Hand-over note after the visit. The customer is a specialist maker of classroom robots and sells through dealers to schools and clubs.

They want a palm-sized, two-wheeled smart robot car for programming lessons. It follows a line, stops for obstacles, or is steered by phone or infrared handset. They expect to build 4,000 a year.

What they asked for:
- At most 130 mm long, 120 mm wide and 50 mm high, and at most 220 g.
- It turns on the spot in a lane 150 mm wide.
- 1 m/s on a level floor, reached within a second.
- It follows a black line 15 mm wide and notices a wall 2 m ahead.
- Two hours of lessons at an average of 3 W, from 3.7 V.
- Cells are the 14500 size that the dealers stock: 800 mAh, raised plus end, 13.7 to 14.5 mm across, 49.2 to 50.5 mm long. A teacher changes them with a screwdriver. One put in backwards must do no harm. Charging is by USB-C.
- The controller unplugs, and has the common teaching format: 51 x 21 mm, two rows of 20 pins at 2.54 mm, rows 17.78 mm apart.
- A small colour display, read from above. Pupils should see the electronics without opening anything.
- Dealers do the repairs: motors, wheels and sensor module change without soldering.
- Used indoors on table tops and smooth floors, with the usual dust and hair.

Cost: 45 dollars complete, leaving our shop, or the dealers' margin is gone.

We have milling, turning, sheet work, laser cutting, printing, plastic and rubber presses and a board assembly line; castings, springs, extrusions, gears and standard parts come from suppliers nearby.

---

**What the brief comes down to**

I plan for 190 g, or 1.9 N on the floor. In use, three load cases matter:
- Getting away: 1 m/s in a second. With an allowance for spinning parts I take 0.3 kg, so 0.3 N, plus 0.06 N of rolling drag. That is 0.36 N x 21.5 mm / 2 = 3.9 mN·m a wheel.
- A blocked wheel: the motor's full stall torque.
- A raised edge underfoot that puts the whole weight on the supports at the ends.

**Getting it to turn in its lane**

1. *The axle goes in the middle.* With the axle at the tail of a 130 mm car, the nose would stand about 108 mm ahead of it and sweep a circle of 216 mm. With a central axle the farthest point is the rim of the ultrasonic cans, 64 mm out, and the circle is 128 mm.

2. *A ball caster at each end.* With a single rear ball, hard braking at 0.8 g would tip the car forward unless its mass centre (about 20 mm up) lay 16 mm behind the axle. Two cells of 19.5 g, 28 mm behind it, shift it by less than 6 mm. With two balls it can't tip. Both are set 0.5 mm clear of the floor, so the tyres keep their load and the car rests on one ball at a time. The price is that a step of more than 1 mm under one ball lifts the tyres off the floor.

**One board as the chassis**

3. *The circuit board carries everything.* A separate 2 mm acrylic frame would add about 17 g, another part and another layer of fixings, against the cost aim. The board is 1.6 mm FR4, 108 mm across, with two notches for the wheels. They clear the tyres by 2 mm at the side and at least 3 mm fore and aft. With the tyres lifted and the car on its two balls, 46 mm either side of the axle, it bends under at most 0.95 N x 46 mm = 44 N·mm. Across the 63 mm waist, less 15 mm for holes, that is 2.1 MPa.

4. *Line sensors 14 mm apart.* Five sit in a row under the board, so a 15 mm line always covers the middle of at least one, but not always its whole lens pair, which is 5 mm wide. Their faces are 6.9 mm above the floor.

**Drive: 1 m/s from a 3.7 V cell**

5. *Two 6 V N20 gearmotors, 600 rpm, about 30:1.* A boost converter holds the rail at 5 V as the cells run down. The motors then run free at 500 rpm: π x 43 mm x 500 / 60 = 1.13 m/s. The 300 rpm version would reach only 0.56 m/s.
   - Needed at 1 m/s (444 rpm): 3.9 mN·m. Available: 37 x (1 - 444/500) = 4.1 mN·m, and more at every lower speed.
   - At stall each tyre could push 37 / 21.5 = 1.7 N. Two of them exceed what 1.9 N of weight can grip, so the tyres slip before the motors stall.
   - Each motor takes 0.46 A at stall; the bridge gives 1.2 A a channel.

6. *Wheels over the gearboxes.* The hub is hollow, and the gearbox reaches 3.5 mm into it. The tyre's middle is then only 4 mm from the gearbox's face: 0.95 N x 4 mm = 3.8 N·mm, or 1.4 MPa in the 3 mm shaft. The hub is PA6 and pushes onto the flatted shaft. The tyre is natural rubber, hollow, stretched over the rim.

7. *The board is half of the motor clamp.* The cans lie with a flat on the board, and a PA6 bracket pulls them down. Its feet stay 0.2 mm off the board, so the screws always load the can. Stall torque puts 37 / 18.6 = 2 N on a screw.

**Two hours, and cells the wrong way round**

8. *Two cells in parallel.* One gives 0.8 Ah x 3.7 V / 3 W = 1 hour. Two give 5.9 Wh. Each has its own fuse, protector, charger and ideal diode, so a full cell can't feed an empty one. The USB-C socket stands at the board's rear left corner, its mouth level with the edge. In the middle of the rear edge its soldered legs would lie over the caster's lid.

9. *Polarity is mechanical.* Two ribs at the plus end of each PA6 holder let only the raised nub through to the contact. The flat end of a reversed cell stops on them. A cell without a nub won't work.

**Display and cover**

10. *Clear acrylic, 2 mm, 21 mm above the board.* The cell holders stand 17.6 mm high, and the display's lead turns over the front cell at 19 mm, 2 mm under the cover. The plate is flat, so laser cutting does without a mould. The 1.7 mm panel sits in a window, 0.3 mm below the surface.

11. *The ultrasonic module plugs in upright.* An open bay in the cover lets it come out upward with the cover on.

**Making, at 4,000 cars a year**

- Hub, bracket, cell holder (PA6), caster cup and lid (acetal): injection moulded. Each fits both places in the car, so five moulds make 8,000 parts each.
- Tyre: pressed in rubber on a loose mandrel and peeled off it.
- Cell contact: stamped and formed from 0.25 mm spring steel strip, nickel plated.
- Post: turned from 4 mm hexagon brass.
- Cover: laser cut.
- Three boards: etched, placed and reflowed.
- Bought: gearmotors, cells, 12 mm steel balls, ultrasonic module, infrared sensors and receiver, radio module, display panel, connectors, screws and nuts.

**Leads**

No lead crosses a moving joint. Each motor has two wires to a plug on the board, with a loop that lets the plug lift 20 mm. Eight wires join the display, with enough slack to lift the cover 25 mm before unplugging.

**Assembly**

1. Solder sockets, sensors, infrared receiver and radio module to the chassis board; set the cell holders on it and solder their contacts.
2. Drop each ball into its cup, close the lid, and screw the caster on from above.
3. Press nuts into each bracket, push the motor in from below, set it on the board and screw it from underneath.
4. Plug in the motor leads and the display lead.
5. Stretch the tyres over the hubs and push the wheels on to their stop.
6. Fit the posts, controller, ultrasonic module and cells.
7. Screw the display under the cover, plug it in, and close with four screws.

For new cells, undo those four screws. For a new motor, take the cover off too, pull the wheel, undo the bracket's two screws and unplug.

**Check against the brief**

| Target | Verdict |
|---|---|
| 130 x 120 x 50 mm | Met: 114.4 x 105 x 44 mm |
| 220 g | Met on the estimate of 190 g; to be weighed |
| 150 mm lane | Met: 128 mm |
| 1 m/s within a second | Not sure yet: 4.1 against 3.9 mN·m leaves 5%, on an estimated drag and the motors' nominal speed. Both to be tested; if they fall short, the 5 V rail must rise to 5.5 V, the most that the controller on it takes |
| 15 mm line | Sensors at 14 mm leave only 1 mm to spare, and that at their middles; to be tested. If the line gets lost between two, they must move to 15 - 5 = 10 mm |
| Wall at 2 m | To be tested |
| Two hours at 3 W | Missed narrowly: 5.9 / 3 = 1.97 h, with nothing left for losses. Before release it must have 14500 cells of 1,000 mAh, which give 2 x 1.0 x 3.7 / 3 = 2.47 h; the model still has the 0.8 Ah cells; the customer has to say whether the dealers can stock them |
| Cells 13.7 to 14.5 mm across, 49.2 to 50.5 mm long | They fit by size: the bay is 14.6 mm across, and its 49.7 mm from ribs to end wall takes 50.5 mm less the 1.2 mm nub. Grip and contact to be tried with the smallest and largest |
| Cells by screwdriver, reversal harmless | Four screws: met. Ribs keep a reversed cell 0.4 mm off the contact; to be tested on the first mouldings |
| USB-C charging | Met: one charger per cell on the chassis board, and a plug 12.4 mm wide passes 11 mm behind the left tyre |
| Controller format, unplugs | Met: 51 x 21 mm, two rows of 20 pins at 2.54 mm, 17.78 mm apart, in sockets |
| Display and electronics in view | Met: through the clear cover, and from below, where the chassis board's small parts (not drawn) sit |
| Phone or infrared handset | The radio module sits under the chassis board, its aerial at the rear edge, clear of the steel cells; the receiver sits ahead of the left wheel and looks up through the clear cover. Range to be tested |
| Dust and hair | To be tested; slots in the caster cups let dirt out |
| Repairs without soldering | Met, with motors supplied on their leads |
| 45 dollars | Not costed; parts, moulds and labour must be added up before release. Served by the board as chassis, shared mouldings, stock motors and a cut cover |

Weak spots that stay open:
- The casters are rigid, so this is a car for flat floors. The customer has to say whether tables pushed together, or floor joints, make steps of over 1 mm.
- There are no wheel encoders, so straight running depends on the line sensors or on trimming.
- The ultrasonic cans stand 6.4 mm ahead of the board and take the first bump. Nothing yet shows that the module survives a wall at 1 m/s: it needs a crash test, and a bumper ahead of it if it fails.

design.py (build123d, millimetres) builds the pieces and their assembly, and ends with product, the parts list, where each made piece names the folder of its shop programs. Its other words: bodies: what moves as one, the first standing still; joins: how the copies of a body hold; joints: a tree, each at 0 in the pose drawn; flexible: thin and springy; couples: gears, screws, belts and cables; rolls: how it runs on the floor; cables: drawn only; order: each copy with the way it comes from, and how far; show: about six seconds of the product at work; along: threaded on before the wire is fixed; yearly: how many are made in a year; spec: the ratings, loads, sizes and flows of such a product; drives: what moves each axis. Part 1 of 2:

FILE: design.py
"""Two-wheeled robot car. x runs along the axle to the robot's left, it drives toward -y, z is up."""
from math import acos, atan, cos, degrees, pi, radians, sin, sqrt, tan

from build123d import *


ON_BASE = (Align.CENTER, Align.CENTER, Align.MIN)
HANGING = (Align.CENTER, Align.CENTER, Align.MAX)
SIDES = (-1, 1)  # right, left
DRAFT = 0.75
LEAN = tan(radians(DRAFT))

# Wheels
TYRE_D, TYRE_W, TRACK = 43, 19, 86
AXLE_Z = TYRE_D / 2
GROOVES, GROOVE_W, GROOVE_DEPTH, GROOVE_WAVE, GROOVE_END_R = 20, 2.5, 1.3, 1.45, 18.2
TREAD_RIB_W, TREAD_RIB_SUNK, TREAD_START = 0.8, 0.4, 4
SEAM_W, SEAM_H = 0.3, 0.1  # the mould's parting line round the crown
LIP_R, WALL_R, SHOULDER_R, SHOULDER_Z = 14.6, 18.6, 21.2, 6.6
TYRE_WALL, BEAD_Z, BEAD_TOP_R = 3.3, 3.6, 15.8  # hollow, on two beads
HUB_D, HUB_W, HUB_WALL, HUB_DISH, HUB_DISH_D, HUB_EYE_D = 26.8, 13, 1.5, 0.2, 21.5, 7
HUB_TEETH, HUB_TOOTH_W, HUB_TOOTH_H = 12, 3.4, 1
HUB_BOSS_D, HUB_BOSS_Z, HUB_SPOKES, HUB_RIB = 6, -2.7, 6, 1  # the boss stands 0.7 off the gearbox's bush
HUB_FLANGE_D, HUB_FLANGE_T, HUB_LUGS = 30, 1.4, 12  # they keep the beads apart
BEAD_GRIP = 1  # the beads are stretched over the rim by so much, and hold five times the stall torque
HUB_PLAY, HUB_LEAD = 0.03, 0.4  # the bore slides on the shaft, and the flat carries the torque
CRUSH_RIBS, CRUSH_D, CRUSH_H, CRUSH_L = (70, 180, 290), 0.4, 0.07, 3.5  # three ribs crush on the shaft and hold about 30 N
HUB_STOP_T, HUB_STOP_HOLE = 0.7, 1.8  # a ledge in the bore stops on the shaft's end

# N20 gearmotor, about the middle of the gearbox's face; z runs out along the shaft
MOTOR_X, MOTOR_W, MOTOR_H, GEARBOX_L, CAN_L = 39, 12, 10, 9, 15
SHAFT_D, SHAFT_FLAT, SHAFT_L, BOSS_D, BOSS_L = 3, 2.5, 9.27, 3.9, 0.6
PLATE_T, MIDDLE_PLATE_Z, PILLAR_D = 0.7, -5.9, 2.4
PILLARS, FACE_HOLES, FACE_THREAD = [(3.6, -3), (-3.6, 3)], [(4.5, 0), (-4.5, 0)], 1.6
MODULE, BACKLASH, PIN_ANGLE, PIN_D, PLAY, SLEEVE_D = 0.15, 0.03, 33, 1, 0.04, 1.5
STAGES = [(16, 31), (14, 33), (13, 35), (14, 34)]  # pinion and wheel, 29.86 : 1 in all
STAGE_Z = [(-7.8, -7), (-4.3, -3.5), (-3.2, -2.4), (-2.2, -0.8)]  # the wheels' faces
CAN_WALL, CAP_T, CAP_BOSS_D, CAP_BOSS_L, NOSE_D = 0.5, 1.2, 5, 1.2, 4
TAB_X, TAB_W, TAB_T, TAB_L = 3.5, 1.5, 0.3, 2
LUG_W, LUG_L, LUG_T, CAP_NOTCH_W, CAP_NOTCH_L, CAP_KEY = 1.2, 1, 0.4, 2.2, 1.4, 1.6
CAP_PITS, CAP_PIT_D, DIMPLE_D, DIMPLE_Z = [(3.8, 3), (-3.8, 3), (3.8, -3)], 1.2, 1.2, -10.2
MAGNET_T, MAGNET_L, MAGNET_ARC, STACK_D, STACK_L, STACK_Z = 1.3, 9, 100, 8, 6.5, -15
POLES, POLE_W, SHOE_T, COMMUTATOR_D, COMMUTATOR_L, BUSH_D, BUSH_L = 3, 1.2, 0.6, 2.2, 2.2, 3, 1.3
CAN_END_Z = -GEARBOX_L - CAN_L
HUB_STOP_Z = MOTOR_X + SHAFT_L - TRACK / 2
FIRST_PIN = tuple(Vector(MODULE * sum(STAGES[0]) / 2, 0).rotate(Axis.Z, PIN_ANGLE))[:2]
THIRD_PIN = tuple(Vector(MODULE * sum(STAGES[2]) / 2, 0).rotate(Axis.Z, PIN_ANGLE + 180))[:2]

# Chassis board
CHASSIS_D, BOARD_T = 108, 1.6
NOTCH_X, NOTCH_Y, NOTCH_R, TIP_R = 31.5, 24.5, 8, 0.5
DECK_Z = AXLE_Z - MOTOR_H / 2
UNDER_Z = DECK_Z - BOARD_T
M2_HOLE, M25_HOLE, TAPPING_HOLE = 2.2, 2.7, 2.4

# Posts and cover
POSTS = [(side * x, y) for x, y in ((32, -39.2), (42, 27.5)) for side in SIDES]
POST_AF, POST_L, POST_CHAMFER, POST_TURN = 4, 21, 0.3, 15
POST_THREAD, POST_PITCH, POST_THREAD_L, POST_DRILL_L = 2, 0.4, 7, 8.5
COVER_T, COVER_NOTCH_X, COVER_REAR_Y = 2, 30.3, 52.7
BAY_Y, BAY_X, BAY_ANGLE, BAY_INNER_R, BAY_OUTER_R = -38.6, 24.3, 49, 6, 4
WINDOW_L, WINDOW_W, WINDOW_R = 33.4, 19, 0.5
COVER_Z = DECK_Z + POST_L

# Motor bracket, about the middle between its screws
BRACKET_X, BRACKET_IN, BRACKET_OUT, BRACKET_W, BRACKET_TOP, BRACKET_R = 25.5, -7.2, 6.2, 14.4, 1.3, 1.5
EAR_Y, EAR_W, EAR_END, EAR_R, EAR_H = 9.3, 6.8, 12.3, 2.9, 3
EAR_FLOOR, NUT_GRIP, NUT_LEAD_H, NUT_LEAD = 1.4, 0.06, 0.5, 0.15  # the nuts are pressed into their pockets
BRACKET_PLAY, BRACKET_RIB, BRACKET_LEAD = 0.1, 0.9, 0.3
BRACKET_LIP, LIP_FOOT = 0.6, 0.8  # its width, and the height of its lower end over the axle
BRACKET_PEGS, BRACKET_PEG_D, BRACKET_PEG_L, BRACKET_PEG_HOLE = [(2.5, 7.3), (-2.5, -7.3)], 1.45, 1.5, 1.5
CLAMP_GAP = 0.2  # under the feet, so that the screws always draw the saddles onto the can
BRACKET_Z = DECK_Z + CLAMP_GAP
BRACKET_SCREWS = [(side * BRACKET_X, end * EAR_Y) for side in SIDES for end in SIDES]
BRACKET_PEG_HOLES = [(side * (BRACKET_X + x), side * y) for side in SIDES for x, y in BRACKET_PEGS]

# Ball casters, about the ball's centre
CASTER_Y, BALL_D = 46, 12
ROCK = 0.5  # the balls clear the floor by more than the tyres sag, so that these stay loaded
BALL_Z = BALL_D / 2 + ROCK
CUP_D, CUP_BOTTOM, CUP_R, CUP_SLOT_W, CUP_SLOT_Z = 15.2, -3.5, 1.5, 3, 2.3
CUP_PLAY, CUP_MOUTH_D, LID_T, SEAT_D, SEAT_WALL, SPIGOT_H, LID_DISH = 0.15, 11.1, 1.2, 6.6, 0.95, 1.5, 1.4
WELL_W, WELL_DEPTH, WELL_FLOOR_L = 2.8, 1.8, 6.8  # 0.5 clear of the ultrasonic socket's solder joints
CASTER_SCREW_X, CUP_EAR_D, CUP_EAR_Z, CUP_PILOT = 8.5, 4.6, 0.3, 1.8
CUP_TOP = UNDER_Z - LID_T - BALL_Z
CASTER_SCREWS = [(side * CASTER_SCREW_X, end * CASTER_Y) for end in SIDES for side in SIDES]

# 14500 cells (IEC size AA), their holders and contacts
CELL_D, CELL_L, NUB_D, NUB_L, CELL_H = 14.2, 50, 5, 1.2, 9.7
CELL_YS = (20.1, 35.9)
HOLDER_L, HOLDER_W, HOLDER_H, HOLDER_END, HOLDER_SLOT = 57.4, 15.4, 17.6, 2.8, 6.4
HOLDER_SHOULDER = [(7.5, 11.5), (6.3, 16), (4.6, HOLDER_H)]
HOLDER_FLOOR, HOLDER_SIDE, HOLDER_SIDE_H, SADDLE_T, SADDLE_XS = 1.6, 1.3, 3.8, 1.2, (-21, -6, 6, 21)
PEG_D, PEG_L, PEG_HOLE, PEGS = 1.8, 2.2, 2, [(-17, 0), (12, 0)]  # uneven, so that the holder goes on one way only
BAY_D, TROUGH_W, ARCH_X, ARCH_L, ARCH_DEEP = 14.6, 14.9, -23.3, 3.6, 2.8  # the bay takes the largest AA size, 14.5
KEY_X, KEY_T, KEY_H, KEY_LEAD = CELL_L / 2 - NUB_L, 1.2, 14, 2  # two ribs at the plus end, between which only the nub passes
MARK_X, MARK_L, MARK_W, MARK_H = 13.5, 4.5, 0.9, 0.3  # plus and minus on the floor
FINGER_Y, FINGER_T, FINGER_H, BARB_W, BARB_WINDOW, BARB_TIP = 7.28, 0.98, 11.7, 5, 2.5, 0.5
# Place, side, width and barb of each finger. They hold a cell of 14.2 with 7 N, and one of 13.7 with 4 N
FINGERS = [(-16, 1, 10, 0.8), (16, 1, 10, 0.8), (0, -1, 20, 0.35)]
CONTACT_X, CONTACT_H, CONTACT_W, CONTACT_T, CONTACT_R = 28, 15.8, 6, 0.25, 1
LEAF_ANGLE, NOSE_R, NOSE_ANGLE, TIP_L, CONTACT_PRESS = 6, 1.5, 30, 1.2, 0.04
LEAF_PRELOAD = 7.5  # degrees: 2 to 7 N on cells of 49.2 to 50.5; the free nose lies 0.4 behind the ribs of the plus end
GUIDE_T, GUIDE_GAP, GUIDE_H, SILL_T, SILL_W, SILL_H = 1, 4.4, 4, 1, 2.4, 7  # they hold the contact upright while it is soldered
TAIL_W, TAIL_L, TAIL_HOLE, CONTACT_CORNER = 1.5, 3, 1.8, 0.3
LEAF_L = (CONTACT_H - CONTACT_R - CELL_H - (NOSE_R - CONTACT_R) * sin(radians(LEAF_ANGLE))) / cos(radians(LEAF_ANGLE))
FOLD_L = (CONTACT_X - CONTACT_R - LEAF_L * sin(radians(LEAF_ANGLE)) + (NOSE_R - CONTACT_R) * cos(radians(LEAF_ANGLE))
          - NOSE_R - CONTACT_T - CELL_L / 2 + CONTACT_PRESS)
CONTACT_RUNS = [TAIL_L + CONTACT_H - CONTACT_R, FOLD_L, LEAF_L, TIP_L]
CONTACT_BENDS = [(90, CONTACT_R), (90 - LEAF_ANGLE, CONTACT_R), (NOSE_ANGLE, NOSE_R)]
TAIL_X = CONTACT_X + CONTACT_T / 2

# Controller: Raspberry Pi Pico form, 2 x 20 pins at 2.54 mm, rows 17.78 mm apart
PITCH, PICO_PINS, PICO_ROWS, PICO_L, PICO_W, PICO_T, PICO_Y = 2.54, 20, 17.78, 51, 21, 1, -27.3
SOCKET_H, STRIP_H, HEADER_PIN, PIN_BELOW, PIN_ABOVE, PIN_HOLE, PIN_GRIP, SOLDER_TAIL = 8.5, 2.5, 0.64, 6, 2.4, 1, 0.02, 2.8
PICO_Z = DECK_Z + SOCKET_H + STRIP_H
ROW_YS = [PICO_Y + side * PICO_ROWS / 2 for side in SIDES]

# Display
DISPLAY_Y, DISPLAY_L, DISPLAY_W, DISPLAY_R = -6.4, 35, 32, 2.5
DISPLAY_HOLES = [(a * 14.5, b * 13) for b in SIDES for a in SIDES]
SPARE_PINS, SPARE_Y = 8, -12.6
PANEL_L, PANEL_W, PANEL_T, PANEL_X, PANEL_LEDGE, PANEL_RIM = 31, 17.6, 1.7, 0.5, 4, 0.4
SOLDER_NUT_D, SOLDER_NUT_H = 4.5, 3
NUT_PILOT_D, NUT_PILOT_H, NUT_PILOT_HOLE = 3.3, 1.2, 3.4
DISPLAY_Z = COVER_Z - BOARD_T

# JST PH connectors, 2 mm pitch
PH_PITCH, PH_ENDS, PH_W, PH_H, PH_WALL, PH_FLOOR, PH_PIN, PH_HOLE, PLUG_H = 2, 3.9, 4.5, 6, 0.55, 1.5, 0.5, 0.75, 6.8
PH_TAIL, PH_FOOT = 3.4, 1  # the upright header's tails; the side-entry header's sole and end clips
MOTOR_SOCKET = (8.7, 3)
LEAD_WAYS, LEAD_SOCKET_Y, DISPLAY_SOCKET_Y, WIRE_D = 8, -8, 5.6, 0.8
WIRE_R, MOTOR_LOOP_Y, LEAD_UNDER_Z = 3 * WIRE_D, -12, 29.3
LEAD_LOOP_Y, LEAD_LOOP_Z = 12.2, 32.7  # the display's wires turn over the front cell
DISPLAY_PLUG_Z = DISPLAY_Z - PH_FOOT - PH_W / 2

# HC-SR04 ultrasonic module, about the middle of its front face
SONAR_Y, SONAR_Z, SONAR_L, SONAR_H, SONAR_T = -48.4, 34, 45.5, 20, 1.2
SONAR_HOLE_D, SONAR_HOLE_INSET = 1.8, 1.6
CAN_D, CAN_H, CAN_PITCH, CAN_MOUTH, CAN_SKIN, MESH_PITCH, MESH_HOLE = 16, 12, 26, 13.2, 0.5, 1.1, 0.6
CRYSTAL_L, CRYSTAL_W, CRYSTAL_H, CRYSTAL_Y = 11, 4.6, 3.6, 7.3
SONAR_PINS, SONAR_PIN_Y, SONAR_PIN_BACK = 4, -8.2, 5.2
SONAR_CHIPS = [(-14, 1), (0, 2), (14, 1)]
SONAR_SOCKET_Y = SONAR_Y + SONAR_PIN_BACK
WELL_Y = SONAR_SOCKET_Y + CASTER_Y

# Infrared sensors
EYE_AT, EYE_TURN, EYE_W, EYE_L, EYE_H, EYE_PITCH, EYE_LENS = (21.3, -44.3), 20, 8.6, 7, 6, 4.2, 3.2
EYE_LEGS = [(a * EYE_PITCH / 2, b * PITCH / 2) for a in SIDES for b in SIDES]
LINE_XS, LINE_Y, LINE_W, LINE_L, LINE_H, LINE_PITCH, LINE_LENS = (-28, -14, 0, 14, 28), -28.5, 6.4, 4.9, 8, 2.8, 2.2
LINE_LEGS = [(a * LINE_PITCH / 2, b * PITCH / 2) for a in SIDES for b in SIDES]
LEG_D, LEG_HOLE = 0.5, 0.8
EYES = [Pos(side * EYE_AT[0], EYE_AT[1]) * Rot(0, 0, side * EYE_TURN) for side in SIDES]

# USB-C socket at the board's rear left corner, infrared receiver, and radio module under the board
USB_W, USB_L, USB_H, USB_WALL, USB_TURN = 8.9, 7.3, 3.2, 0.3, 46
USB_LEG_L, USB_SLOT_L, USB_SLOT_W = 1.2, 1.5, 0.7
USB_LEGS = [(side * (USB_W - USB_WALL) / 2, -y) for y in (2.6, 6.7) for side in SIDES]
USB = Rot(0, 0, -USB_TURN) * Pos(0, CHASSIS_D / 2)
RECEIVER_AT, RADIO_AT = (37, -31), (19, 39.5)

# Screws and nuts: thread, head across, head high
M2, M25, TAPPING = (2, 4, 1.6), (2.5, 5, 2.1), (2.2, 4.2, 1.8)
M2_NUT, M25_PITCH, SEMS_L = (2, 4, 1.6), 0.45, 8
WASHER_D, WASHER_T = 5, 0.5
HEAD_Z = UNDER_Z - WASHER_T


def row(count, pitch):
    return [(k - (count - 1) / 2) * pitch for k in range(count)]


def polar(r, angle):
    return r * cos(radians(angle)), r * sin(radians(angle))


def notched(outline, notch_x):
    """A round deck less its two wheel notches, with the four tips blunted."""
    with BuildSketch() as deck:
        add(outline)
        with Locations([(side * (notch_x + CHASSIS_D / 2), 0) for side in SIDES]):
            RectangleRounded(CHASSIS_D, 2 * NOTCH_Y, NOTCH_R, mode=Mode.SUBTRACT)
        fillet([v for v in deck.vertices() if abs(v.X) > notch_x + NOTCH_R + 1], TIP_R)
    return deck.sketch


# ---------------------------------------------------------------- boards, cover, posts

def make_chassis_board():
    with BuildSketch() as disc:
        Circle(CHASSIS_D / 2)
    outline = notched(disc.sketch, NOTCH_X)
    drills = [
        (M2_HOLE, POSTS + BRACKET_SCREWS),
        (TAPPING_HOLE, CASTER_SCREWS),
        (BRACKET_PEG_HOLE, BRACKET_PEG_HOLES),
        (PEG_HOLE, [(x, cell + y) for cell in CELL_YS for x, y in PEGS]),
        (TAIL_HOLE, [(side * TAIL_X, y) for y in CELL_YS for side in SIDES]),
        (PIN_HOLE, [(x, y) for y in ROW_YS for x in row(PICO_PINS, PITCH)] + [(x, SONAR_SOCKET_Y) for x in row(SONAR_PINS, PITCH)]),
        (PH_HOLE, [(x, LEAD_SOCKET_Y) for x in row(LEAD_WAYS, PH_PITCH)]
         + [(side * MOTOR_SOCKET[0], MOTOR_SOCKET[1] + y) for side in SIDES for y in row(2, PH_PITCH)]),
        (LEG_HOLE, [(at + x, LINE_Y + y) for at in LINE_XS for x, y in LINE_LEGS] + [eye * Pos(leg) for eye in EYES for leg in EYE_LEGS])]
    with BuildPart() as board:
        with BuildSketch():
            add(outline)
            with Locations([USB * Pos(leg) for leg in USB_LEGS]):
                SlotOverall(USB_SLOT_L, USB_SLOT_W, rotation=90, mode=Mode.SUBTRACT)
            for d, places in drills:
                with Locations(places):
                    Circle(d / 2, mode=Mode.SUBTRACT)
        extrude(amount=BOARD_T)
    return board.part


def make_controller_board():
    with BuildPart() as board:
        with BuildSketch():
            Rectangle(PICO_L, PICO_W)
            with GridLocations(PITCH, PICO_ROWS, PICO_PINS, 2):
                Circle(PIN_HOLE / 2, mode=Mode.SUBTRACT)
        extrude(amount=PICO_T)
    return board.part


def make_display_board():
    with BuildPart() as board:
        with BuildSketch():
            RectangleRounded(DISPLAY_L, DISPLAY_W, DISPLAY_R)
            with Locations(DISPLAY_HOLES):
                Circle(NUT_PILOT_HOLE / 2, mode=Mode.SUBTRACT)
            with Locations([(x, SPARE_Y) for x in row(SPARE_PINS, PITCH)]):
                Circle(PIN_HOLE / 2, mode=Mode.SUBTRACT)
        extrude(amount=BOARD_T)
    return board.part


def make_cover():
    r = CHASSIS_D / 2
    tip_x = sqrt(r ** 2 - NOTCH_Y ** 2)
    bay_x = BAY_X + (r + BAY_Y) / tan(radians(BAY_ANGLE))
    with BuildSketch() as disc:
        with BuildLine():
            ThreePointArc((-tip_x, NOTCH_Y), (0, -r), (tip_x, NOTCH_Y))
            ThreePointArc((tip_x, NOTCH_Y), (0, COVER_REAR_Y), (-tip_x, NOTCH_Y))
        make_face()
    outline = notched(disc.sketch, COVER_NOTCH_X)
    with BuildPart() as cover:
        with BuildSketch() as plate:
            add(outline)
            # The bay that clears the ultrasonic module
            Polygon((-BAY_X, BAY_Y), (-bay_x, -r), (bay_x, -r), (BAY_X, BAY_Y), align=None, mode=Mode.SUBTRACT)
            fillet(plate.vertices().group_by(Axis.Y)[0], BAY_OUTER_R)
            fillet([v for v in plate.vertices() if abs(v.Y - BAY_Y) < 0.01], BAY_INNER_R)
            with Locations(POSTS):
                Circle(M2_HOLE / 2, mode=Mode.SUBTRACT)
            with Locations((0, DISPLAY_Y)):
                RectangleRounded(WINDOW_L, WINDOW_W, WINDOW_R, mode=Mode.SUBTRACT)
                with Locations(DISPLAY_HOLES):
                    Circle(M25_HOLE / 2, mode=Mode.SUBTRACT)
        extrude(amount=COVER_T)
    return cover.part


def make_post():
    flat, core = POST_AF / 2, (POST_THREAD - POST_PITCH) / 2
    with BuildPart() as post:
        with BuildSketch():
            RegularPolygon(flat, 6, major_radius=False)
        extrude(amount=POST_L)
        # Each end: the corners chamfered, a tapped hole with its drill point
        for end in (Plane.XZ, Plane((0, 0, POST_L), x_dir=(1, 0, 0), z_dir=(0, 1, 0))):
            with BuildSketch(end):
                Polygon((flat, 0), (flat + 2 * POST_CHAMFER, 0), (flat + 2 * POST_CHAMFER, 2 * POST_CHAMFER), align=None)
                Polygon((0, 0), (POST_THREAD / 2 + 0.1, 0), (POST_THREAD / 2, 0.1), (POST_THREAD / 2, POST_THREAD_L), (core, POST_THREAD_L),
                        (core, POST_DRILL_L), (0, POST_DRILL_L + core / tan(radians(59))), align=None)
            revolve(axis=Axis.Z, mode=Mode.SUBTRACT)
    return post.part


# ---------------------------------------------------------------- wheel

def make_tyre():
    r, half, bead_r, bead_z = TYRE_D / 2, TYRE_W / 2, (HUB_D - BEAD_GRIP) / 2, HUB_W / 2
    floor, rib = r - GROOVE_DEPTH, TREAD_RIB_W / 2
    with BuildPart() as groove:
        with BuildSketch(Plane.YZ.offset(GROOVE_END_R - 1)):
            with BuildLine():
                flanks = [Spline([(GROOVE_WAVE * sin(2 * pi * z / TYRE_W) + side * GROOVE_W / 2, z) for z in row(11, TYRE_W / 9)]) for side in SIDES]
                Line(flanks[0] @ 0, flanks[1] @ 0)
                Line(flanks[0] @ 1, flanks[1] @ 1)
            make_face()
        extrude(amount=r - GROOVE_END_R + 2)
        # The groove's floor runs out on the side walls; a thin rib crosses it in the middle
        with BuildSketch(Plane.XZ):
            with BuildLine():
                Polyline((GROOVE_END_R, half), (GROOVE_END_R, TYRE_W), (0, TYRE_W), (0, 0), (r - TREAD_RIB_SUNK, 0), (r - TREAD_RIB_SUNK, rib), (floor, rib))
                TangentArc((floor, rib), (GROOVE_END_R, half), tangent=(0, 1))
            make_face()
            mirror(about=Plane.XZ)
        revolve(axis=Axis.Z, mode=Mode.SUBTRACT)
    with BuildPart() as tyre:
        with BuildSketch(Plane.XZ):
            with BuildLine():
                crown = ThreePointArc((SHOULDER_R, -SHOULDER_Z), (r - SEAM_H, 0), (SHOULDER_R, SHOULDER_Z))
                ThreePointArc((BEAD_TOP_R + 2, -BEAD_Z - 1.5), (r - TYRE_WALL, 0), (BEAD_TOP_R + 2, BEAD_Z + 1.5))
                for s in SIDES:
                    TangentArc((SHOULDER_R, s * SHOULDER_Z), (WALL_R, s * (half - 0.2)), tangent=(crown % (s > 0)) * s)
                    ThreePointArc((WALL_R, s * (half - 0.2)), ((WALL_R + LIP_R) / 2, s * half), (LIP_R, s * (half - 0.2)))
                    Polyline((LIP_R, s * (half - 0.2)), (HUB_D / 2, s * bead_z), (bead_r, s * (bead_z - 0.8)), (bead_r, s * BEAD_Z),
                             (BEAD_TOP_R - 0.5, s * BEAD_Z), (BEAD_TOP_R, s * (BEAD_Z + 1.5)))
                    ThreePointArc((BEAD_TOP_R, s * (BEAD_Z + 1.5)), (BEAD_TOP_R + 1, s * (BEAD_Z + 2.4)), (BEAD_TOP_R + 2, s * (BEAD_Z + 1.5)))
            make_face()
            with Locations((r, 0)):
                Rectangle(GROOVE_DEPTH, SEAM_W, align=(Align.MAX, Align.CENTER))
        revolve(axis=Axis.Z)
        with PolarLocations(0, GROOVES):
            add(groove.part, mode=Mode.SUBTRACT)
    return tyre.part


def shaft_section(d, over_flat):
    with BuildSketch() as section:
        Circle(d / 2)
        with Locations((over_flat - d / 2, 0)):
            Rectangle(d, d, align=(Align.MIN, Align.CENTER), mode=Mode.SUBTRACT)
    return section.sketch


def make_hub():
    r, half, boss, flange = HUB_D / 2, HUB_W / 2, HUB_BOSS_D / 2, HUB_FLANGE_T / 2
    inside, floor, mouth = r - HUB_WALL, half - HUB_DISH - HUB_WALL, -half - HUB_TOOTH_H
    bore = shaft_section(SHAFT_D + HUB_PLAY, SHAFT_FLAT + HUB_PLAY)
    with BuildPart() as hub:
        with BuildSketch(Plane.XZ) as section:
            Polygon((0, HUB_BOSS_Z), (boss, HUB_BOSS_Z), (boss + (floor - HUB_BOSS_Z) * LEAN, floor), (inside - (floor - mouth) * LEAN, floor),
                    (inside, mouth), (r - 0.4, mouth), (r + mouth * LEAN, -half), (r, -flange), (HUB_FLANGE_D / 2, -flange), (HUB_FLANGE_D / 2, flange), (r, flange),
                    (r - half * LEAN, half), (HUB_DISH_D / 2 + HUB_DISH, half), (HUB_DISH_D / 2, half - HUB_DISH), (HUB_EYE_D / 2 + HUB_DISH, half - HUB_DISH),
                    (HUB_EYE_D / 2, half), (0, half), align=None)
            fillet([v for v in section.vertices() if abs(v.Y - floor) < 0.01], HUB_WALL / 3)
        revolve(axis=Axis.Z)
        # Ring of teeth on the open side
        with BuildSketch(Plane.XY.offset(mouth)):
            with PolarLocations(r, HUB_TEETH):
                Rectangle(4 * HUB_WALL, pi * HUB_D / HUB_TEETH - HUB_TOOTH_W)
        extrude(amount=HUB_TOOTH_H, mode=Mode.SUBTRACT)
        # Spokes behind the face
        with BuildSketch(Plane.XY.offset(floor)):
            with PolarLocations((boss + inside) / 2, HUB_SPOKES):
                Rectangle(inside - boss + 1, HUB_RIB + 0.1)
        extrude(amount=-floor, taper=DRAFT)
        # Lugs that the tyre's beads stop against
        with BuildSketch():
            with PolarLocations(HUB_FLANGE_D / 2 - 0.2, HUB_LUGS, start_angle=180 / HUB_LUGS):
                Rectangle(2, HUB_RIB + 0.2, align=(Align.MAX, Align.CENTER))
        extrude(amount=BEAD_Z, both=True, taper=DRAFT)
        # Bore for the N20's 3 mm D-shaft, with its stop, its ribs and its lead-in
        extrude(bore, amount=HUB_W, both=True, mode=Mode.SUBTRACT)
        with BuildSketch(Plane.XY.offset(HUB_STOP_Z)):
            Circle(boss)
            Circle(HUB_STOP_HOLE / 2, mode=Mode.SUBTRACT)
        extrude(amount=HUB_STOP_T)
        with Locations([(*polar(SHAFT_D / 2 - CRUSH_H + CRUSH_D / 2, angle), HUB_STOP_Z) for angle in CRUSH_RIBS]):
            Cylinder(CRUSH_D / 2, CRUSH_L, align=HANGING)
        with Locations((0, 0, HUB_BOSS_Z)):
            Cone(SHAFT_D / 2 + HUB_LEAD, SHAFT_D / 2 - 0.7, HUB_LEAD + 0.7, align=ON_BASE, mode=Mode.SUBTRACT)
    return hub.part


# ---------------------------------------------------------------- motor bracket

def bracket_room():
    """The tunnel for the motor, which the mould's core forms."""
    high, wide = MOTOR_H - CLAMP_GAP, MOTOR_W + 2 * BRACKET_PLAY
    plate, axis_z = MOTOR_X - GEARBOX_L - BRACKET_X, AXLE_Z - BRACKET_Z
    lip, foot = plate + PLATE_T + BRACKET_PLAY, axis_z + LIP_FOOT
    # Behind the gearbox's rear plate a lip keeps the motor from sliding out. It fills only the upper corner
    # away from the first gear, which it clears by at least 1.2 whichever flat of the motor lies up
    with BuildPart() as hook:
        with BuildSketch(Plane.YZ.offset(lip)):
            Polygon((0, high + 1), (-wide, high + 1), (-wide, foot), (BRACKET_LIP - wide / 2 - 0.05, foot), (BRACKET_LIP - wide / 2, high - BRACKET_LIP),
                    (-BRACKET_LIP * LEAN, high - BRACKET_LIP), align=None)
        extrude(amount=BRACKET_OUT - lip + 2, dir=(1, 0, 0))
        chamfer([e for e in hook.faces().sort_by(Axis.X)[0].edges().filter_by(Axis.Y) if e.center().Z < high], BRACKET_LEAD)
    with BuildPart() as room:
        # Two bays: over the can, and over the gearbox
        for start, end in ((BRACKET_IN + BRACKET_RIB + 0.2, plate - BRACKET_RIB - 2 * BRACKET_PLAY), (plate - BRACKET_PLAY, BRACKET_OUT + 1)):
            with BuildSketch(Plane.XY.offset(high)):
                with Locations(((start + end) / 2, 0)):
                    Rectangle(end - start, wide)
            extrude(amount=-high, taper=-0.5)
        add(hook.part, mode=Mode.SUBTRACT)
        # The saddles have the can's own radius and centre it; the mouth has a lead-in
        with BuildSketch(Plane.YZ.offset(BRACKET_IN - 1)):
            with Locations((0, axis_z)):
                Circle(MOTOR_W / 2)
            flank = [(wide / 2 + BRACKET_LEAD + 0.1, 0), (wide / 2, BRACKET_LEAD + 0.1), (MOTOR_W / 2, axis_z)]
            Polygon(*flank, *[(-y, z) for y, z in reversed(flank)], align=None)
            Rectangle(BRACKET_W, high, align=(Align.CENTER, Align.MIN), mode=Mode.INTERSECT)
        extrude(amount=lip - BRACKET_IN + 1 - BRACKET_PLAY)
    return room.part


def bracket_body():
    with BuildPart() as bracket:
        with BuildSketch():
            with Locations(((BRACKET_IN + BRACKET_OUT) / 2, 0)):
                Rectangle(BRACKET_OUT - BRACKET_IN, BRACKET_W)
        extrude(amount=MOTOR_H - CLAMP_GAP + BRACKET_TOP, taper=0.5)
        fillet(bracket.edges().group_by(Axis.Z)[-1].filter_by(Axis.X), BRACKET_R)
        with BuildSketch():
            RectangleRounded(EAR_W, 2 * EAR_END, EAR_R)
        extrude(amount=EAR_H, taper=DRAFT)
        # Two pegs set it square on the board
        with Locations(BRACKET_PEGS):
            Cylinder(BRACKET_PEG_D / 2, BRACKET_PEG_L, align=HANGING)
        chamfer(bracket.edges().group_by(Axis.Z)[0], BRACKET_LEAD)
    return bracket.part


def make_motor_bracket():
    body, room = bracket_body(), bracket_room()
    with BuildPart() as bracket:
        add(body)
        add(room, mode=Mode.SUBTRACT)
        # Pockets that grip the M2 nuts, each with a lead-in
        for z, high, taper in ((EAR_FLOOR, EAR_H - EAR_FLOOR, 0), (EAR_H - NUT_LEAD_H, NUT_LEAD_H, -degrees(atan(NUT_LEAD / NUT_LEAD_H)))):
            with BuildSketch(Plane.XY.offset(z)):
                with GridLocations(0, 2 * EAR_Y, 1, 2):
                    RegularPolygon((M2_NUT[1] - NUT_GRIP) / 2, 6, major_radius=False)
            extrude(amount=high, taper=taper, mode=Mode.SUBTRACT)
        with GridLocations(0, 2 * EAR_Y, 1, 2):
            Hole(M2_HOLE / 2)
    return bracket.part


# ---------------------------------------------------------------- caster

CUP_BORE_R = BALL_D / 2 + CUP_PLAY + CUP_TOP * LEAN


def caster_outline():
    with BuildSketch() as outline:
        Circle(CUP_D / 2)
        SlotCenterToCenter(2 * CASTER_SCREW_X, CUP_EAR_D)
    return outline.sketch


def cup_body():
    with BuildPart() as cup:
        with BuildSketch(Plane.XY.offset(CUP_TOP)):
            Circle(CUP_D / 2)
        extrude(amount=CUP_BOTTOM - CUP_TOP, taper=DRAFT)
        fillet(cup.edges().sort_by(Axis.Z)[0], CUP_R)
        with BuildSketch(Plane.XY.offset(CUP_TOP)):
            SlotCenterToCenter(2 * CASTER_SCREW_X, CUP_EAR_D)
        extrude(amount=CUP_EAR_Z - CUP_TOP, taper=DRAFT)
    return cup.part


def make_caster_cup():
    bowl, mouth = BALL_D / 2 + CUP_PLAY, CUP_MOUTH_D / 2
    lip_z = -sqrt(bowl ** 2 - mouth ** 2)
    body = cup_body()
    with BuildPart() as cup:
        add(body)
        # The ball drops in from above; the mouth is too small to let it out
        with BuildSketch(Plane.XZ):
            with BuildLine():
                Polyline((bowl, 0), (CUP_BORE_R, CUP_TOP - 0.3), (CUP_BORE_R + 0.3, CUP_TOP), (0, CUP_TOP), (0, CUP_BOTTOM), (mouth, CUP_BOTTOM), (mouth, lip_z))
                RadiusArc((mouth, lip_z), (bowl, 0), -bowl)
            make_face()
        revolve(axis=Axis.Z, mode=Mode.SUBTRACT)
        # Four slots let dirt out
        with BuildSketch(Plane.XY.offset(CUP_SLOT_Z)):
            with PolarLocations(CUP_D / 2, 4, start_angle=45):
                Rectangle(4, CUP_SLOT_W)
        extrude(amount=CUP_TOP, taper=-DRAFT, mode=Mode.SUBTRACT)
        with BuildSketch(Plane.XY.offset(CUP_TOP)):
            with GridLocations(2 * CASTER_SCREW_X, 0, 2, 1):
                Circle(CUP_PILOT / 2)
        extrude(amount=CUP_BOTTOM - CUP_TOP, taper=0.5, mode=Mode.SUBTRACT)
    return cup.part


def lid_hollow():
    """The dish, and across it a well for the solder joints of the ultrasonic socket; there are two, so that the lid goes on either way."""
    with BuildPart() as hollow:
        with BuildSketch(Plane.XY.offset(LID_T)):
            with GridLocations(0, 2 * WELL_Y, 1, 2):
                SlotCenterToCenter((SONAR_PINS - 1) * PITCH, WELL_W)
        extrude(amount=-WELL_DEPTH)
        with Locations((0, 0, LID_T)):
            Cylinder(CUP_BORE_R - 0.1 - SEAT_WALL, LID_DISH, align=HANGING)
    return hollow.part


def make_caster_lid():
    """The ball's seat."""
    outline, hollow = caster_outline(), lid_hollow()
    with BuildPart() as lid:
        extrude(outline, amount=LID_T)
        with BuildSketch():
            Circle(CUP_BORE_R - 0.1)
            # The spigot is a cross: the wells' ends are open below
            with GridLocations(WELL_FLOOR_L + CUP_D, 2 * WELL_Y - WELL_W + CUP_D, 2, 2):
                Rectangle(CUP_D, CUP_D, mode=Mode.SUBTRACT)
        extrude(amount=-SPIGOT_H)
        add(hollow, mode=Mode.SUBTRACT)
        with BuildSketch(Plane.XY.offset(-SPIGOT_H)):
            Circle(SEAT_D / 2)
            Circle(SEAT_D / 2 - SEAT_WALL, mode=Mode.SUBTRACT)
        extrude(amount=-CUP_TOP / 2)
        with Locations((0, 0, -CUP_TOP)):
            Sphere(BALL_D / 2 + 0.03, mode=Mode.SUBTRACT)
        with GridLocations(2 * CASTER_SCREW_X, 0, 2, 1):
            Hole(TAPPING_HOLE / 2)
    return lid.part


def make_caster_ball():
    with BuildPart() as ball:
        Sphere(BALL_D / 2)
    return ball.part


# ---------------------------------------------------------------- cells

def barb_section(depth):
    """A barb that reaches so far over the cell; its underside is tangent to the cell."""
    y, back = CELL_D / 2 - depth, FINGER_Y + 0.4
    up = sqrt((CELL_D / 2) ** 2 - y ** 2)
    top, outside = CELL_H + up + BARB_TIP, FINGER_Y + FINGER_T - FINGER_H * tan(radians(0.5))
    with BuildSketch(Plane.YZ) as barb:
        Polygon((y, CELL_H + up), (back, CELL_H + up - (back - y) * y / up), (back, FINGER_H), (outside, FINGER_H),
                (y + 2 * BARB_TIP, top), (y + BARB_TIP / 2, top), align=None)
    return barb.sketch


def finger_place(x, side):
    return Pos(x, 0, 0) * Rot(0, 0, 90 - side * 90)


def holder_windows():
    """Windows through which the mould reaches the barbs, and an arch over the solder tails on the board."""
    blades = []
    for x, side, _, depth in FINGERS:
        barb = barb_section(depth)
        with BuildPart() as blade:
            with BuildSketch():
                with Locations((0, FINGER_Y + 0.2)):
                    Rectangle(BARB_W + 0.3, BARB_WINDOW, align=(Align.CENTER, Align.MAX))
            extrude(amount=barb.vertices().sort_by(Axis.Y)[0].Z, taper=0.5)
            extrude(barb, amount=BARB_W, both=True, mode=Mode.SUBTRACT)
        blades.append(finger_place(x, side) * blade.part)
    with BuildPart() as windows:
        add(blades)
        with Locations((ARCH_X, TROUGH_W / 2, 0)):
            Box(ARCH_L, 2 * ARCH_DEEP, HOLDER_FLOOR, align=ON_BASE)
    return windows.part


def holder_finger(wide, depth):
    """It snaps over the cell."""
    barb = barb_section(depth)
    with BuildPart() as finger:
        with BuildSketch():
            with Locations((0, FINGER_Y)):
                Rectangle(wide, FINGER_T, align=(Align.CENTER, Align.MIN))
        extrude(amount=FINGER_H, taper=0.5)
        extrude(barb, amount=BARB_W / 2, both=True)
    return finger.part


def make_cell_holder():
    """The plus end lies toward -x."""
    end_x, half, trough = HOLDER_L / 2 - HOLDER_END / 2, HOLDER_W / 2, TROUGH_W / 2
    back_x, guide_w = CONTACT_X + CONTACT_T, (HOLDER_SLOT - GUIDE_GAP) / 2 + 1
    windows = holder_windows()
    fingers = [finger_place(x, side) * holder_finger(wide, depth) for x, side, wide, depth in FINGERS]
    # The cell's shoulder stops on these ribs, short of the contact. The flat end of a reversed cell touches only them
    with BuildPart() as keys:
        with BuildSketch():
            with Locations((-KEY_X, 0)):
                Rectangle(end_x - KEY_X, HOLDER_SLOT + 2 * KEY_T + 0.3, align=(Align.MAX, Align.CENTER))
        extrude(amount=KEY_H + KEY_LEAD, taper=0.5)
        chamfer(keys.edges().group_by(Axis.Z)[-1].sort_by(Axis.X)[-1], KEY_LEAD)
    with BuildPart() as holder:
        # End walls with sloping shoulders
        with BuildSketch():
            with GridLocations(2 * end_x, 0, 2, 1):
                Rectangle(HOLDER_END, HOLDER_W + 2)
        extrude(amount=HOLDER_H, taper=0.5)
        with BuildSketch(Plane.YZ):
            Polygon((half, 0), *HOLDER_SHOULDER, *[(-y, z) for y, z in reversed(HOLDER_SHOULDER)], (-half, 0), align=None)
        extrude(amount=HOLDER_L, both=True, mode=Mode.INTERSECT)
        add(keys.part)
        # Trough
        with BuildSketch(Plane.YZ) as section:
            wall = [(trough, 0), (trough - 0.05, HOLDER_SIDE_H), (trough - HOLDER_SIDE, HOLDER_SIDE_H), (trough - HOLDER_SIDE - 0.05, HOLDER_FLOOR)]
            Polygon(*wall, *[(-y, z) for y, z in reversed(wall)], align=None)
            fillet(section.vertices().group_by(Axis.Y)[1], 0.5)
        extrude(amount=HOLDER_L / 2 - 0.1, both=True)
        # A slot in each end wall takes the contact. Its foot stands between a sill and two low guides, and the leg above is free to spring
        with BuildSketch(Plane.YZ.offset(-HOLDER_L)):
            with Locations((0, HOLDER_FLOOR)):
                Trapezoid(HOLDER_SLOT, HOLDER_H, 90.5, align=(Align.CENTER, Align.MIN))
        extrude(amount=2 * HOLDER_L, mode=Mode.SUBTRACT)
        with GridLocations(HOLDER_L, 0, 2, 1):
            Box(HOLDER_L - 2 * CONTACT_X, SILL_W, 3 * HOLDER_FLOOR, mode=Mode.SUBTRACT)
        with BuildSketch():
            with GridLocations(2 * back_x + GUIDE_T, GUIDE_GAP + guide_w, 2, 2):
                Rectangle(GUIDE_T, guide_w)
        extrude(amount=GUIDE_H, taper=0.5)
        with BuildSketch():
            with GridLocations(2 * CONTACT_X - SILL_T, 0, 2, 1):
                Rectangle(SILL_T, SILL_W)
        extrude(amount=SILL_H, taper=0.5)
        # Saddles under the cell
        with BuildSketch(Plane.XY.offset(HOLDER_FLOOR)):
            with Locations([(x, 0) for x in SADDLE_XS]):
                Rectangle(SADDLE_T, TROUGH_W - HOLDER_SIDE)
        extrude(amount=HOLDER_SIDE_H - HOLDER_FLOOR, taper=DRAFT)
        with Locations((0, 0, CELL_H + (BAY_D - CELL_D) / 2)):
            Cylinder(BAY_D / 2, 2 * (KEY_X - 1), rotation=(0, 90, 0), mode=Mode.SUBTRACT)
        # Plus and minus
        with BuildSketch(Plane.XY.offset(HOLDER_FLOOR)):
            with GridLocations(2 * MARK_X, 0, 2, 1):
                Rectangle(MARK_L, MARK_W)
            with Locations((-MARK_X, 0)):
                Rectangle(MARK_W, MARK_L)
        extrude(amount=MARK_H)
        # Two fingers on one side and one between them on the other, so that holders can stand side by side
        add(fingers)
        add(windows, mode=Mode.SUBTRACT)
        # Pegs locate it on the board
        with Locations(PEGS):
            Cylinder(PEG_D / 2, PEG_L, align=HANGING)
        chamfer(holder.edges().group_by(Axis.Z)[0], 0.3)
    return holder.part


def make_cell_contact():
    """Tail, leg, fold, leaf and nose, for the holder's +x end. Once the tail is soldered, the shoulders hold the holder down.
    Leg, fold and leaf all spring, at 5 N a mm; the holder's ends stop the cell at a strain of 0.4%. The leg is drawn straight."""
    with BuildPart() as contact:
        with BuildSketch(Plane.XZ):
            with BuildLine():
                ends = []
                for skin in (0, CONTACT_T):
                    run = PolarLine((CONTACT_X + skin, -TAIL_L), CONTACT_RUNS[0], 90)
                    for (angle, radius), length in zip(CONTACT_BENDS, CONTACT_RUNS[1:]):
                        bend = JernArc(run @ 1, run % 1, radius + skin, angle)
                        run = Line(bend @ 1, bend @ 1 + (bend % 1) * length)
                    ends.append(run @ 1)
                Line(*ends)
                Line((CONTACT_X, -TAIL_L), (CONTACT_X + CONTACT_T, -TAIL_L))
            make_face()
        extrude(amount=CONTACT_W / 2, both=True)
        with Locations([(CONTACT_X, side * (TAIL_W + CONTACT_W) / 2, HOLDER_FLOOR) for side in SIDES]):
            Box(1, CONTACT_W, TAIL_L + HOLDER_FLOOR, align=HANGING, mode=Mode.SUBTRACT)
        fillet(contact.edges().filter_by(Axis.X).group_by(Axis.Z)[1], CONTACT_CORNER)
    return contact.part


def make_cell():
    with BuildPart() as cell:
        with Locations((0, 0, -CELL_L / 2)):
            Cylinder(CELL_D / 2, CELL_L - NUB_L, align=ON_BASE)
        fillet(cell.edges().filter_by(GeomType.CIRCLE), 0.8)
        with Locations((0, 0, CELL_L / 2 - NUB_L)):
            Cylinder(CELL_D / 2 - 2, 0.3, align=HANGING, mode=Mode.SUBTRACT)
        with Locations((0, 0, CELL_L / 2)):
            Cylinder(NUB_D / 2, NUB_L + 1, align=HANGING)
    return cell.part


# ---------------------------------------------------------------- N20 gearmotor, bought as a unit

def gear_section(teeth, tooth_at):
    """Involute teeth of 20 degrees; one of them points to the angle tooth_at."""
    pitch_r = MODULE * teeth / 2
    base, tip, root = pitch_r * cos(radians(20)), pitch_r + MODULE, pitch_r - 1.25 * MODULE

    def half_tooth(r):
        roll = acos(min(base / r, 1))
        return degrees((pi * MODULE / 2 - BACKLASH) / (2 * pitch_r) + tan(radians(20)) - radians(20) - tan(roll) + roll)

    with BuildSketch() as section:
        with BuildLine():
            for k in range(teeth):
                at = tooth_at + 360 * k / teeth
                for side in SIDES:
                    ThreePointArc([polar(r, at + side * half_tooth(r)) for r in (root, pitch_r, tip)])
                Line(polar(tip, at - half_tooth(tip)), polar(tip, at + half_tooth(tip)))
                Line(polar(root, at + half_tooth(root)), polar(root, at + 360 / teeth - half_tooth(root)))
        make_face()
    return section.sketch


MESH_ANGLES = [PIN_ANGLE, PIN_ANGLE + 180, PIN_ANGLE + 180, PIN_ANGLE]  # from each pinion toward its wheel


def pinion_section(stage):
    return gear_section(STAGES[stage][0], MESH_ANGLES[stage])


def wheel_section(stage):
    return gear_section(STAGES[stage][1], MESH_ANGLES[stage] + 180 + 180 / STAGES[stage][1])


def compound_gear(stage, pinion_to, sleeve_from, sleeve_to):
    """The wheel of one stage with the pinion of the next; it turns freely on a 1 mm pin."""
    wheel, pinion = wheel_section(stage), pinion_section(stage + 1)
    low, high = STAGE_Z[stage]
    with BuildPart() as gear:
        for section, start, end in ((wheel, low, high), (pinion, high, pinion_to)):
            with BuildSketch(Plane.XY.offset(start)):
                add(section)
            extrude(amount=end - start)
        with Locations((0, 0, sleeve_from)):
            Cylinder(SLEEVE_D / 2, sleeve_to - sleeve_from, align=ON_BASE)
        Hole((PIN_D + PLAY) / 2)
    return gear.part


def make_first_gear():
    return compound_gear(0, STAGE_Z[1][1] + 0.1, -GEARBOX_L + PLATE_T + 0.1, -PLATE_T - 0.1)


def make_second_gear():
    return compound_gear(1, STAGE_Z[2][1] + 0.1, MIDDLE_PLATE_Z + PLATE_T + 0.1, STAGE_Z[3][0] - 0.1)


def make_third_gear():
    return compound_gear(2, STAGE_Z[3][1], MIDDLE_PLATE_Z + PLATE_T + 0.1, STAGE_Z[3][1])


def make_output_shaft():
    wheel, flat = wheel_section(3), shaft_section(SHAFT_D, SHAFT_FLAT)
    low, high = STAGE_Z[3]
    with BuildPart() as shaft:
        for section, start, end in ((wheel, low, high), (flat, high, SHAFT_L)):
            with BuildSketch(Plane.XY.offset(start)):
                add(section)
            extrude(amount=end - start)
        chamfer(shaft.edges().group_by(Axis.Z)[-1] + shaft.faces().sort_by(Axis.Z)[-1].edges(), 0.2)
        with Locations((0, 0, high)):
            Cylinder(SHAFT_D / 2, BOSS_L + 0.2 - high, align=ON_BASE)
        with Locations((0, 0, MIDDLE_PLATE_Z)):
            Cylinder(PIN_D / 2, low - MIDDLE_PLATE_Z, align=ON_BASE)
    return shaft.part


def make_gearbox_frame():
    with BuildPart() as frame:
        for z, holes in ((-GEARBOX_L, [((0, 0), NOSE_D), (FIRST_PIN, PIN_D)]),
                         (MIDDLE_PLATE_Z, [((0, 0), PIN_D + PLAY), (FIRST_PIN, 2.8), (THIRD_PIN, PIN_D)]),
                         (-PLATE_T, [(FIRST_PIN, PIN_D), (THIRD_PIN, PIN_D), *[(at, FACE_THREAD) for at in FACE_HOLES]])):
            with BuildSketch(Plane.XY.offset(z)):
                RectangleRounded(MOTOR_W, MOTOR_H, 0.6)
                for at, d in holes:
                    with Locations(at):
                        Circle(d / 2, mode=Mode.SUBTRACT)
            extrude(amount=PLATE_T)
        with Locations(PILLARS):
            Cylinder(PILLAR_D / 2, GEARBOX_L, align=HANGING)
        # The heads of two countersunk screws, drawn in one with the pillars
        with BuildSketch():
            with Locations(PILLARS):
                Circle(PILLAR_D / 2)
                Circle(PILLAR_D / 2 - 0.15, mode=Mode.SUBTRACT)
                for turn in (0, 90):
                    Rectangle(0.6 * PILLAR_D, 0.35, rotation=turn)
        extrude(amount=-PLATE_T / 2, mode=Mode.SUBTRACT)
        Cylinder(BOSS_D / 2, BOSS_L, align=ON_BASE)
        Cylinder((SHAFT_D + PLAY) / 2, 4 * PLATE_T, mode=Mode.SUBTRACT)
    return frame.part


def gear_pin(length):
    with BuildPart() as pin:
        Cylinder(PIN_D / 2, length, align=HANGING)
    return pin.part


def make_long_gear_pin():
    return gear_pin(GEARBOX_L)


def make_short_gear_pin():
    return gear_pin(-MIDDLE_PLATE_Z)


def can_section(inset):
    with BuildSketch() as section:
        Circle(MOTOR_W / 2 - inset)
        Rectangle(MOTOR_W, MOTOR_H - 2 * inset, mode=Mode.INTERSECT)
    return section.sketch

def make_motor_can():
    outside, inside = can_section(0), can_section(CAN_WALL)
    with BuildPart() as can:
        with BuildSketch(Plane.XY.offset(-GEARBOX_L)):
            add(outside)
        extrude(amount=CAP_T - CAN_L)
        with BuildSketch(Plane.XY.offset(-GEARBOX_L - CAN_WALL)):
            add(inside)
        extrude(amount=-CAN_L, mode=Mode.SUBTRACT)
        with Locations((0, 0, -GEARBOX_L)):
            Cylinder(NOSE_D / 2, PLATE_T, align=ON_BASE)
        Hole(BUSH_D / 2)
        # Pressed beads on the flats
        with BuildSketch([Plane.XZ.offset(side * MOTOR_H / 2) for side in SIDES]):
            with Locations([(x, STACK_Z - 1) for x in row(2, 4)]):
                SlotOverall(5, 0.7, rotation=90)
        extrude(amount=0.15, both=True, mode=Mode.SUBTRACT)
        # Dimples that stop the magnets
        with BuildSketch([Plane((side * MOTOR_W / 2, 0, DIMPLE_Z), z_dir=(side, 0, 0)) for side in SIDES]):
            Circle(DIMPLE_D / 2)
        extrude(amount=-CAN_WALL / 2, taper=45, mode=Mode.SUBTRACT)
        # A slot for the end cap's key, and two lugs folded over the cap
        with Locations((0, MOTOR_H / 2, CAN_END_Z + CAP_T)):
            Box(CAP_KEY, 2 * CAN_WALL, CAP_KEY, align=ON_BASE, mode=Mode.SUBTRACT)
        with BuildSketch(Plane.XZ):
            lug = [(0, 0), (LUG_T, 0), (LUG_T, LUG_T), (LUG_L, LUG_T), (LUG_L, 2 * LUG_T), (0, 2 * LUG_T)]
            for side in SIDES:
                Polygon(*[(side * (MOTOR_W / 2 - 0.05 - x), CAN_END_Z + CAP_T - z) for x, z in lug][::side], align=None)
        extrude(amount=LUG_W / 2, both=True)
    return can.part


def make_motor_magnet():
    r = MOTOR_W / 2 - CAN_WALL
    with BuildPart() as magnet:
        with BuildSketch(Plane.XY.offset(STACK_Z)):
            Circle(r)
            Circle(r - MAGNET_T, mode=Mode.SUBTRACT)
            Polygon((0, 0), polar(2 * r, -MAGNET_ARC / 2), polar(2 * r, MAGNET_ARC / 2), align=None, mode=Mode.INTERSECT)
        extrude(amount=MAGNET_L / 2, both=True)
    return magnet.part


def make_motor_bush():
    with BuildPart() as bush:
        Cylinder(BUSH_D / 2, BUSH_L, align=ON_BASE)
        Hole((PIN_D + PLAY) / 2)
    return bush.part


def make_motor_end_cap():
    outside = can_section(0)
    with BuildPart() as cap:
        with BuildSketch(Plane.XY.offset(CAN_END_Z)):
            add(outside)
            with GridLocations(2 * TAB_X, 0, 2, 1):
                Rectangle(TAB_T, TAB_W, mode=Mode.SUBTRACT)
        extrude(amount=CAP_T)
        # Notches for the can's lugs, a key on one flat, and three pits
        for reach, high in ((CAN_WALL + 0.1, CAP_T), (CAP_NOTCH_L, CAP_T - LUG_T)):
            with Locations([(side * MOTOR_W / 2, 0, CAN_END_Z) for side in SIDES]):
                Box(2 * reach, CAP_NOTCH_W, high, align=ON_BASE, mode=Mode.SUBTRACT)
        with Locations((0, (MOTOR_H - CAN_WALL) / 2, CAN_END_Z + CAP_T)):
            Box(CAP_KEY, CAN_WALL, CAP_KEY, align=ON_BASE)
        with Locations([(*at, CAN_END_Z) for at in CAP_PITS]):
            Cylinder(CAP_PIT_D / 2, LUG_T, align=ON_BASE, mode=Mode.SUBTRACT)
        with Locations((0, 0, CAN_END_Z)):
            Cylinder(CAP_BOSS_D / 2, CAP_BOSS_L, align=HANGING)
        with Locations((0, 0, CAN_END_Z + CAP_T)):
            Cylinder(BUSH_D / 2, BUSH_L, align=HANGING, mode=Mode.SUBTRACT)
            Hole(PIN_D * 0.75)
    return cap.part


def make_motor_brush():
    """The solder tab, and the leaf that lies on the commutator."""
    leaf_z = CAN_END_Z + CAP_T + 0.8
    with BuildPart() as brush:
        with Locations((TAB_X, 0, CAN_END_Z - TAB_L)):
            Box(TAB_T, TAB_W, leaf_z + 1 - CAN_END_Z + TAB_L, align=ON_BASE)
        with BuildSketch(Plane.XY.offset(leaf_z)):
            with Locations((TAB_X, 0)):
                Rectangle(TAB_T, COMMUTATOR_D / 2 + 0.15, align=(Align.CENTER, Align.MIN))
            with Locations((TAB_X, COMMUTATOR_D / 2)):
                Rectangle(TAB_X + 1, 0.15, align=(Align.MAX, Align.MIN))
        extrude(amount=1)
        with Locations((TAB_X, 0, CAN_END_Z - TAB_L + TAB_W / 2)):
            Cylinder(0.4, 1, rotation=(0, 90, 0), mode=Mode.SUBTRACT)
    return brush.part


def make_motor_rotor():
    pinion = pinion_section(0)
    low, high = STAGE_Z[0][0] - 0.3, STAGE_Z[0][1] + 0.3
    with BuildPart() as rotor:
        with BuildSketch(Plane.XY.offset(STACK_Z)):
            Circle(STACK_D / 2)
            Circle(STACK_D / 2 - SHOE_T, mode=Mode.SUBTRACT)
            with PolarLocations(STACK_D / 2, POLES, start_angle=180 / POLES):
                Rectangle(2, 1.2, mode=Mode.SUBTRACT)
            with PolarLocations(0, POLES):
                Rectangle(STACK_D / 2 - SHOE_T / 2, POLE_W, align=(Align.MIN, Align.CENTER))
            Circle(COMMUTATOR_D / 2)
        extrude(amount=STACK_L / 2, both=True)
        with Locations((0, 0, CAN_END_Z)):
            Cylinder(PIN_D / 2, high - CAN_END_Z, align=ON_BASE)
        with Locations((0, 0, CAN_END_Z + CAP_T + 0.1)):
            Cylinder(COMMUTATOR_D / 2, COMMUTATOR_L, align=ON_BASE)
        with BuildSketch(Plane.XY.offset(low)):
            add(pinion)
        extrude(amount=high - low)
    return rotor.part


def make_motor_coil():
    with BuildPart() as coil:
        with BuildSketch(Plane.YZ.offset(COMMUTATOR_D / 2 + 0.1)):
            with Locations((0, STACK_Z)):
                RectangleRounded(POLE_W + 2, STACK_L + 2, 1)
                Rectangle(POLE_W, STACK_L, mode=Mode.SUBTRACT)
        extrude(amount=1.7)
    return coil.part


# ---------------------------------------------------------------- connectors

def socket_strip(ways, depth):
    """Socket for 0.64 mm square pins at 2.54 mm, with its solder tails."""
    with BuildPart() as strip:
        Box(ways * PITCH + 0.4, PITCH, SOCKET_H, align=ON_BASE)
        with GridLocations(PITCH, 0, ways, 1):
            Box(0.6, 0.3, SOLDER_TAIL, align=HANGING)
        with BuildSketch(Plane.XY.offset(SOCKET_H)):
            with GridLocations(PITCH, 0, ways, 1):
                Rectangle(HEADER_PIN - PIN_GRIP, HEADER_PIN - PIN_GRIP)
        extrude(amount=-depth, mode=Mode.SUBTRACT)
        with BuildSketch(Plane.XY.offset(SOCKET_H)):
            with GridLocations(PITCH, 0, ways, 1):
                Rectangle(1.4, 1.4)
        extrude(amount=-0.5, taper=45, mode=Mode.SUBTRACT)
    return strip.part


def make_controller_socket():
    return socket_strip(PICO_PINS, PIN_BELOW + 0.5)


def make_sonar_socket():
    return socket_strip(SONAR_PINS, DECK_Z + SOCKET_H - SONAR_Z - SONAR_PIN_Y + PIN_BELOW)


def pin_carrier(ways):
    with BuildPart() as carrier:
        with BuildSketch():
            with GridLocations(PITCH, 0, ways, 1):
                Rectangle(PITCH, PITCH - 0.7)
                Rectangle(PITCH - 0.6, PITCH)
                Rectangle(HEADER_PIN, HEADER_PIN, mode=Mode.SUBTRACT)
        extrude(amount=STRIP_H)
    return carrier.part


def make_pin_strip():
    return pin_carrier(PICO_PINS)


def make_header_pin():
    with BuildPart() as pin:
        with Locations((0, 0, -PIN_BELOW)):
            Box(HEADER_PIN, HEADER_PIN, PIN_BELOW + STRIP_H + PIN_ABOVE, align=ON_BASE)
        chamfer(pin.edges().filter_by(Axis.Z, reverse=True), 0.15)
    return pin.part


def ph_socket(ways, tails):
    """JST PH header: a shroud with a key slot, open toward +z."""
    length = (ways - 1) * PH_PITCH + PH_ENDS
    with BuildPart() as socket:
        Box(length, PH_W, PH_H, align=ON_BASE)
        with Locations((0, 0, PH_FLOOR)):
            Box(length - 2 * PH_WALL, PH_W - 2 * PH_WALL, PH_H, align=ON_BASE, mode=Mode.SUBTRACT)
        with Locations((0, -PH_W / 2, PH_FLOOR + 1)):
            Box(length - PH_ENDS - 0.6, 3 * PH_WALL, PH_H, align=ON_BASE, mode=Mode.SUBTRACT)
        with Locations([(x, 0, -tails) for x in row(ways, PH_PITCH)]):
            Cylinder(PH_PIN / 2, tails + PH_H - 1, align=ON_BASE)
    return socket.part


def ph_plug(ways):
    """JST PHR housing with its crimped contacts; the wires leave toward +z."""
    length = (ways - 1) * PH_PITCH + PH_ENDS
    with BuildPart() as plug:
        Box(length - 2 * PH_WALL - 0.1, PH_W - 2 * PH_WALL - 0.1, PLUG_H, align=ON_BASE)
        chamfer(plug.edges().group_by(Axis.Z)[0], 0.3)
        with Locations((0, 0, PLUG_H)):
            Box(length, PH_W, 0.9, align=HANGING)
        with Locations((0, -PH_W / 2, 1.5)):
            Box(length - PH_ENDS - 0.9, 1, PLUG_H - 1.5, align=(Align.CENTER, Align.MIN, Align.MIN))
        with GridLocations(PH_PITCH, 0, ways, 1):
            Cylinder((PH_PIN - PIN_GRIP) / 2, PH_H - PH_FLOOR - 0.5, align=ON_BASE, mode=Mode.SUBTRACT)
        with Locations([(x, 0, PLUG_H) for x in row(ways, PH_PITCH)]):
            Box(1.4, 1.6, 1.5, align=HANGING, mode=Mode.SUBTRACT)
    return plug.part


def make_motor_socket():
    return ph_socket(2, PH_TAIL)


def make_motor_plug():
    return ph_plug(2)


def make_lead_socket():
    return ph_socket(LEAD_WAYS, PH_TAIL)


def make_display_socket():
    """Side entry: it lies on its sole, between two soldered clips."""
    shroud, length = ph_socket(LEAD_WAYS, 0), (LEAD_WAYS - 1) * PH_PITCH + PH_ENDS
    with BuildPart() as socket:
        with Locations((0, PH_FOOT, 0)):
            Box(length + 2 * PH_FOOT, PH_W, PH_H, align=ON_BASE)
        Box(length, PH_W, PH_H, align=ON_BASE, mode=Mode.SUBTRACT)
        add(shroud)
    return socket.part


def make_usb_socket():
    """Its mouth looks toward +y; four legs of the shell stand in the board."""
    with BuildPart() as socket:
        for inset, deep, mode in ((0, USB_L, Mode.ADD), (USB_WALL, USB_L - 1, Mode.SUBTRACT)):
            with BuildSketch(Plane.XZ):
                with Locations((0, USB_H / 2)):
                    RectangleRounded(USB_W - 2 * inset, USB_H - 2 * inset, 1.2 - inset)
            extrude(amount=deep, mode=mode)
        with Locations((0, -1, USB_H / 2)):
            Box(6.7, USB_L - 1.5, 0.7, align=(Align.CENTER, Align.MAX, Align.CENTER))
        with Locations([(x, y, USB_H / 2) for x, y in USB_LEGS]):
            Box(0.4, 0.9, USB_H / 2 + USB_LEG_L, align=HANGING)
    return socket.part
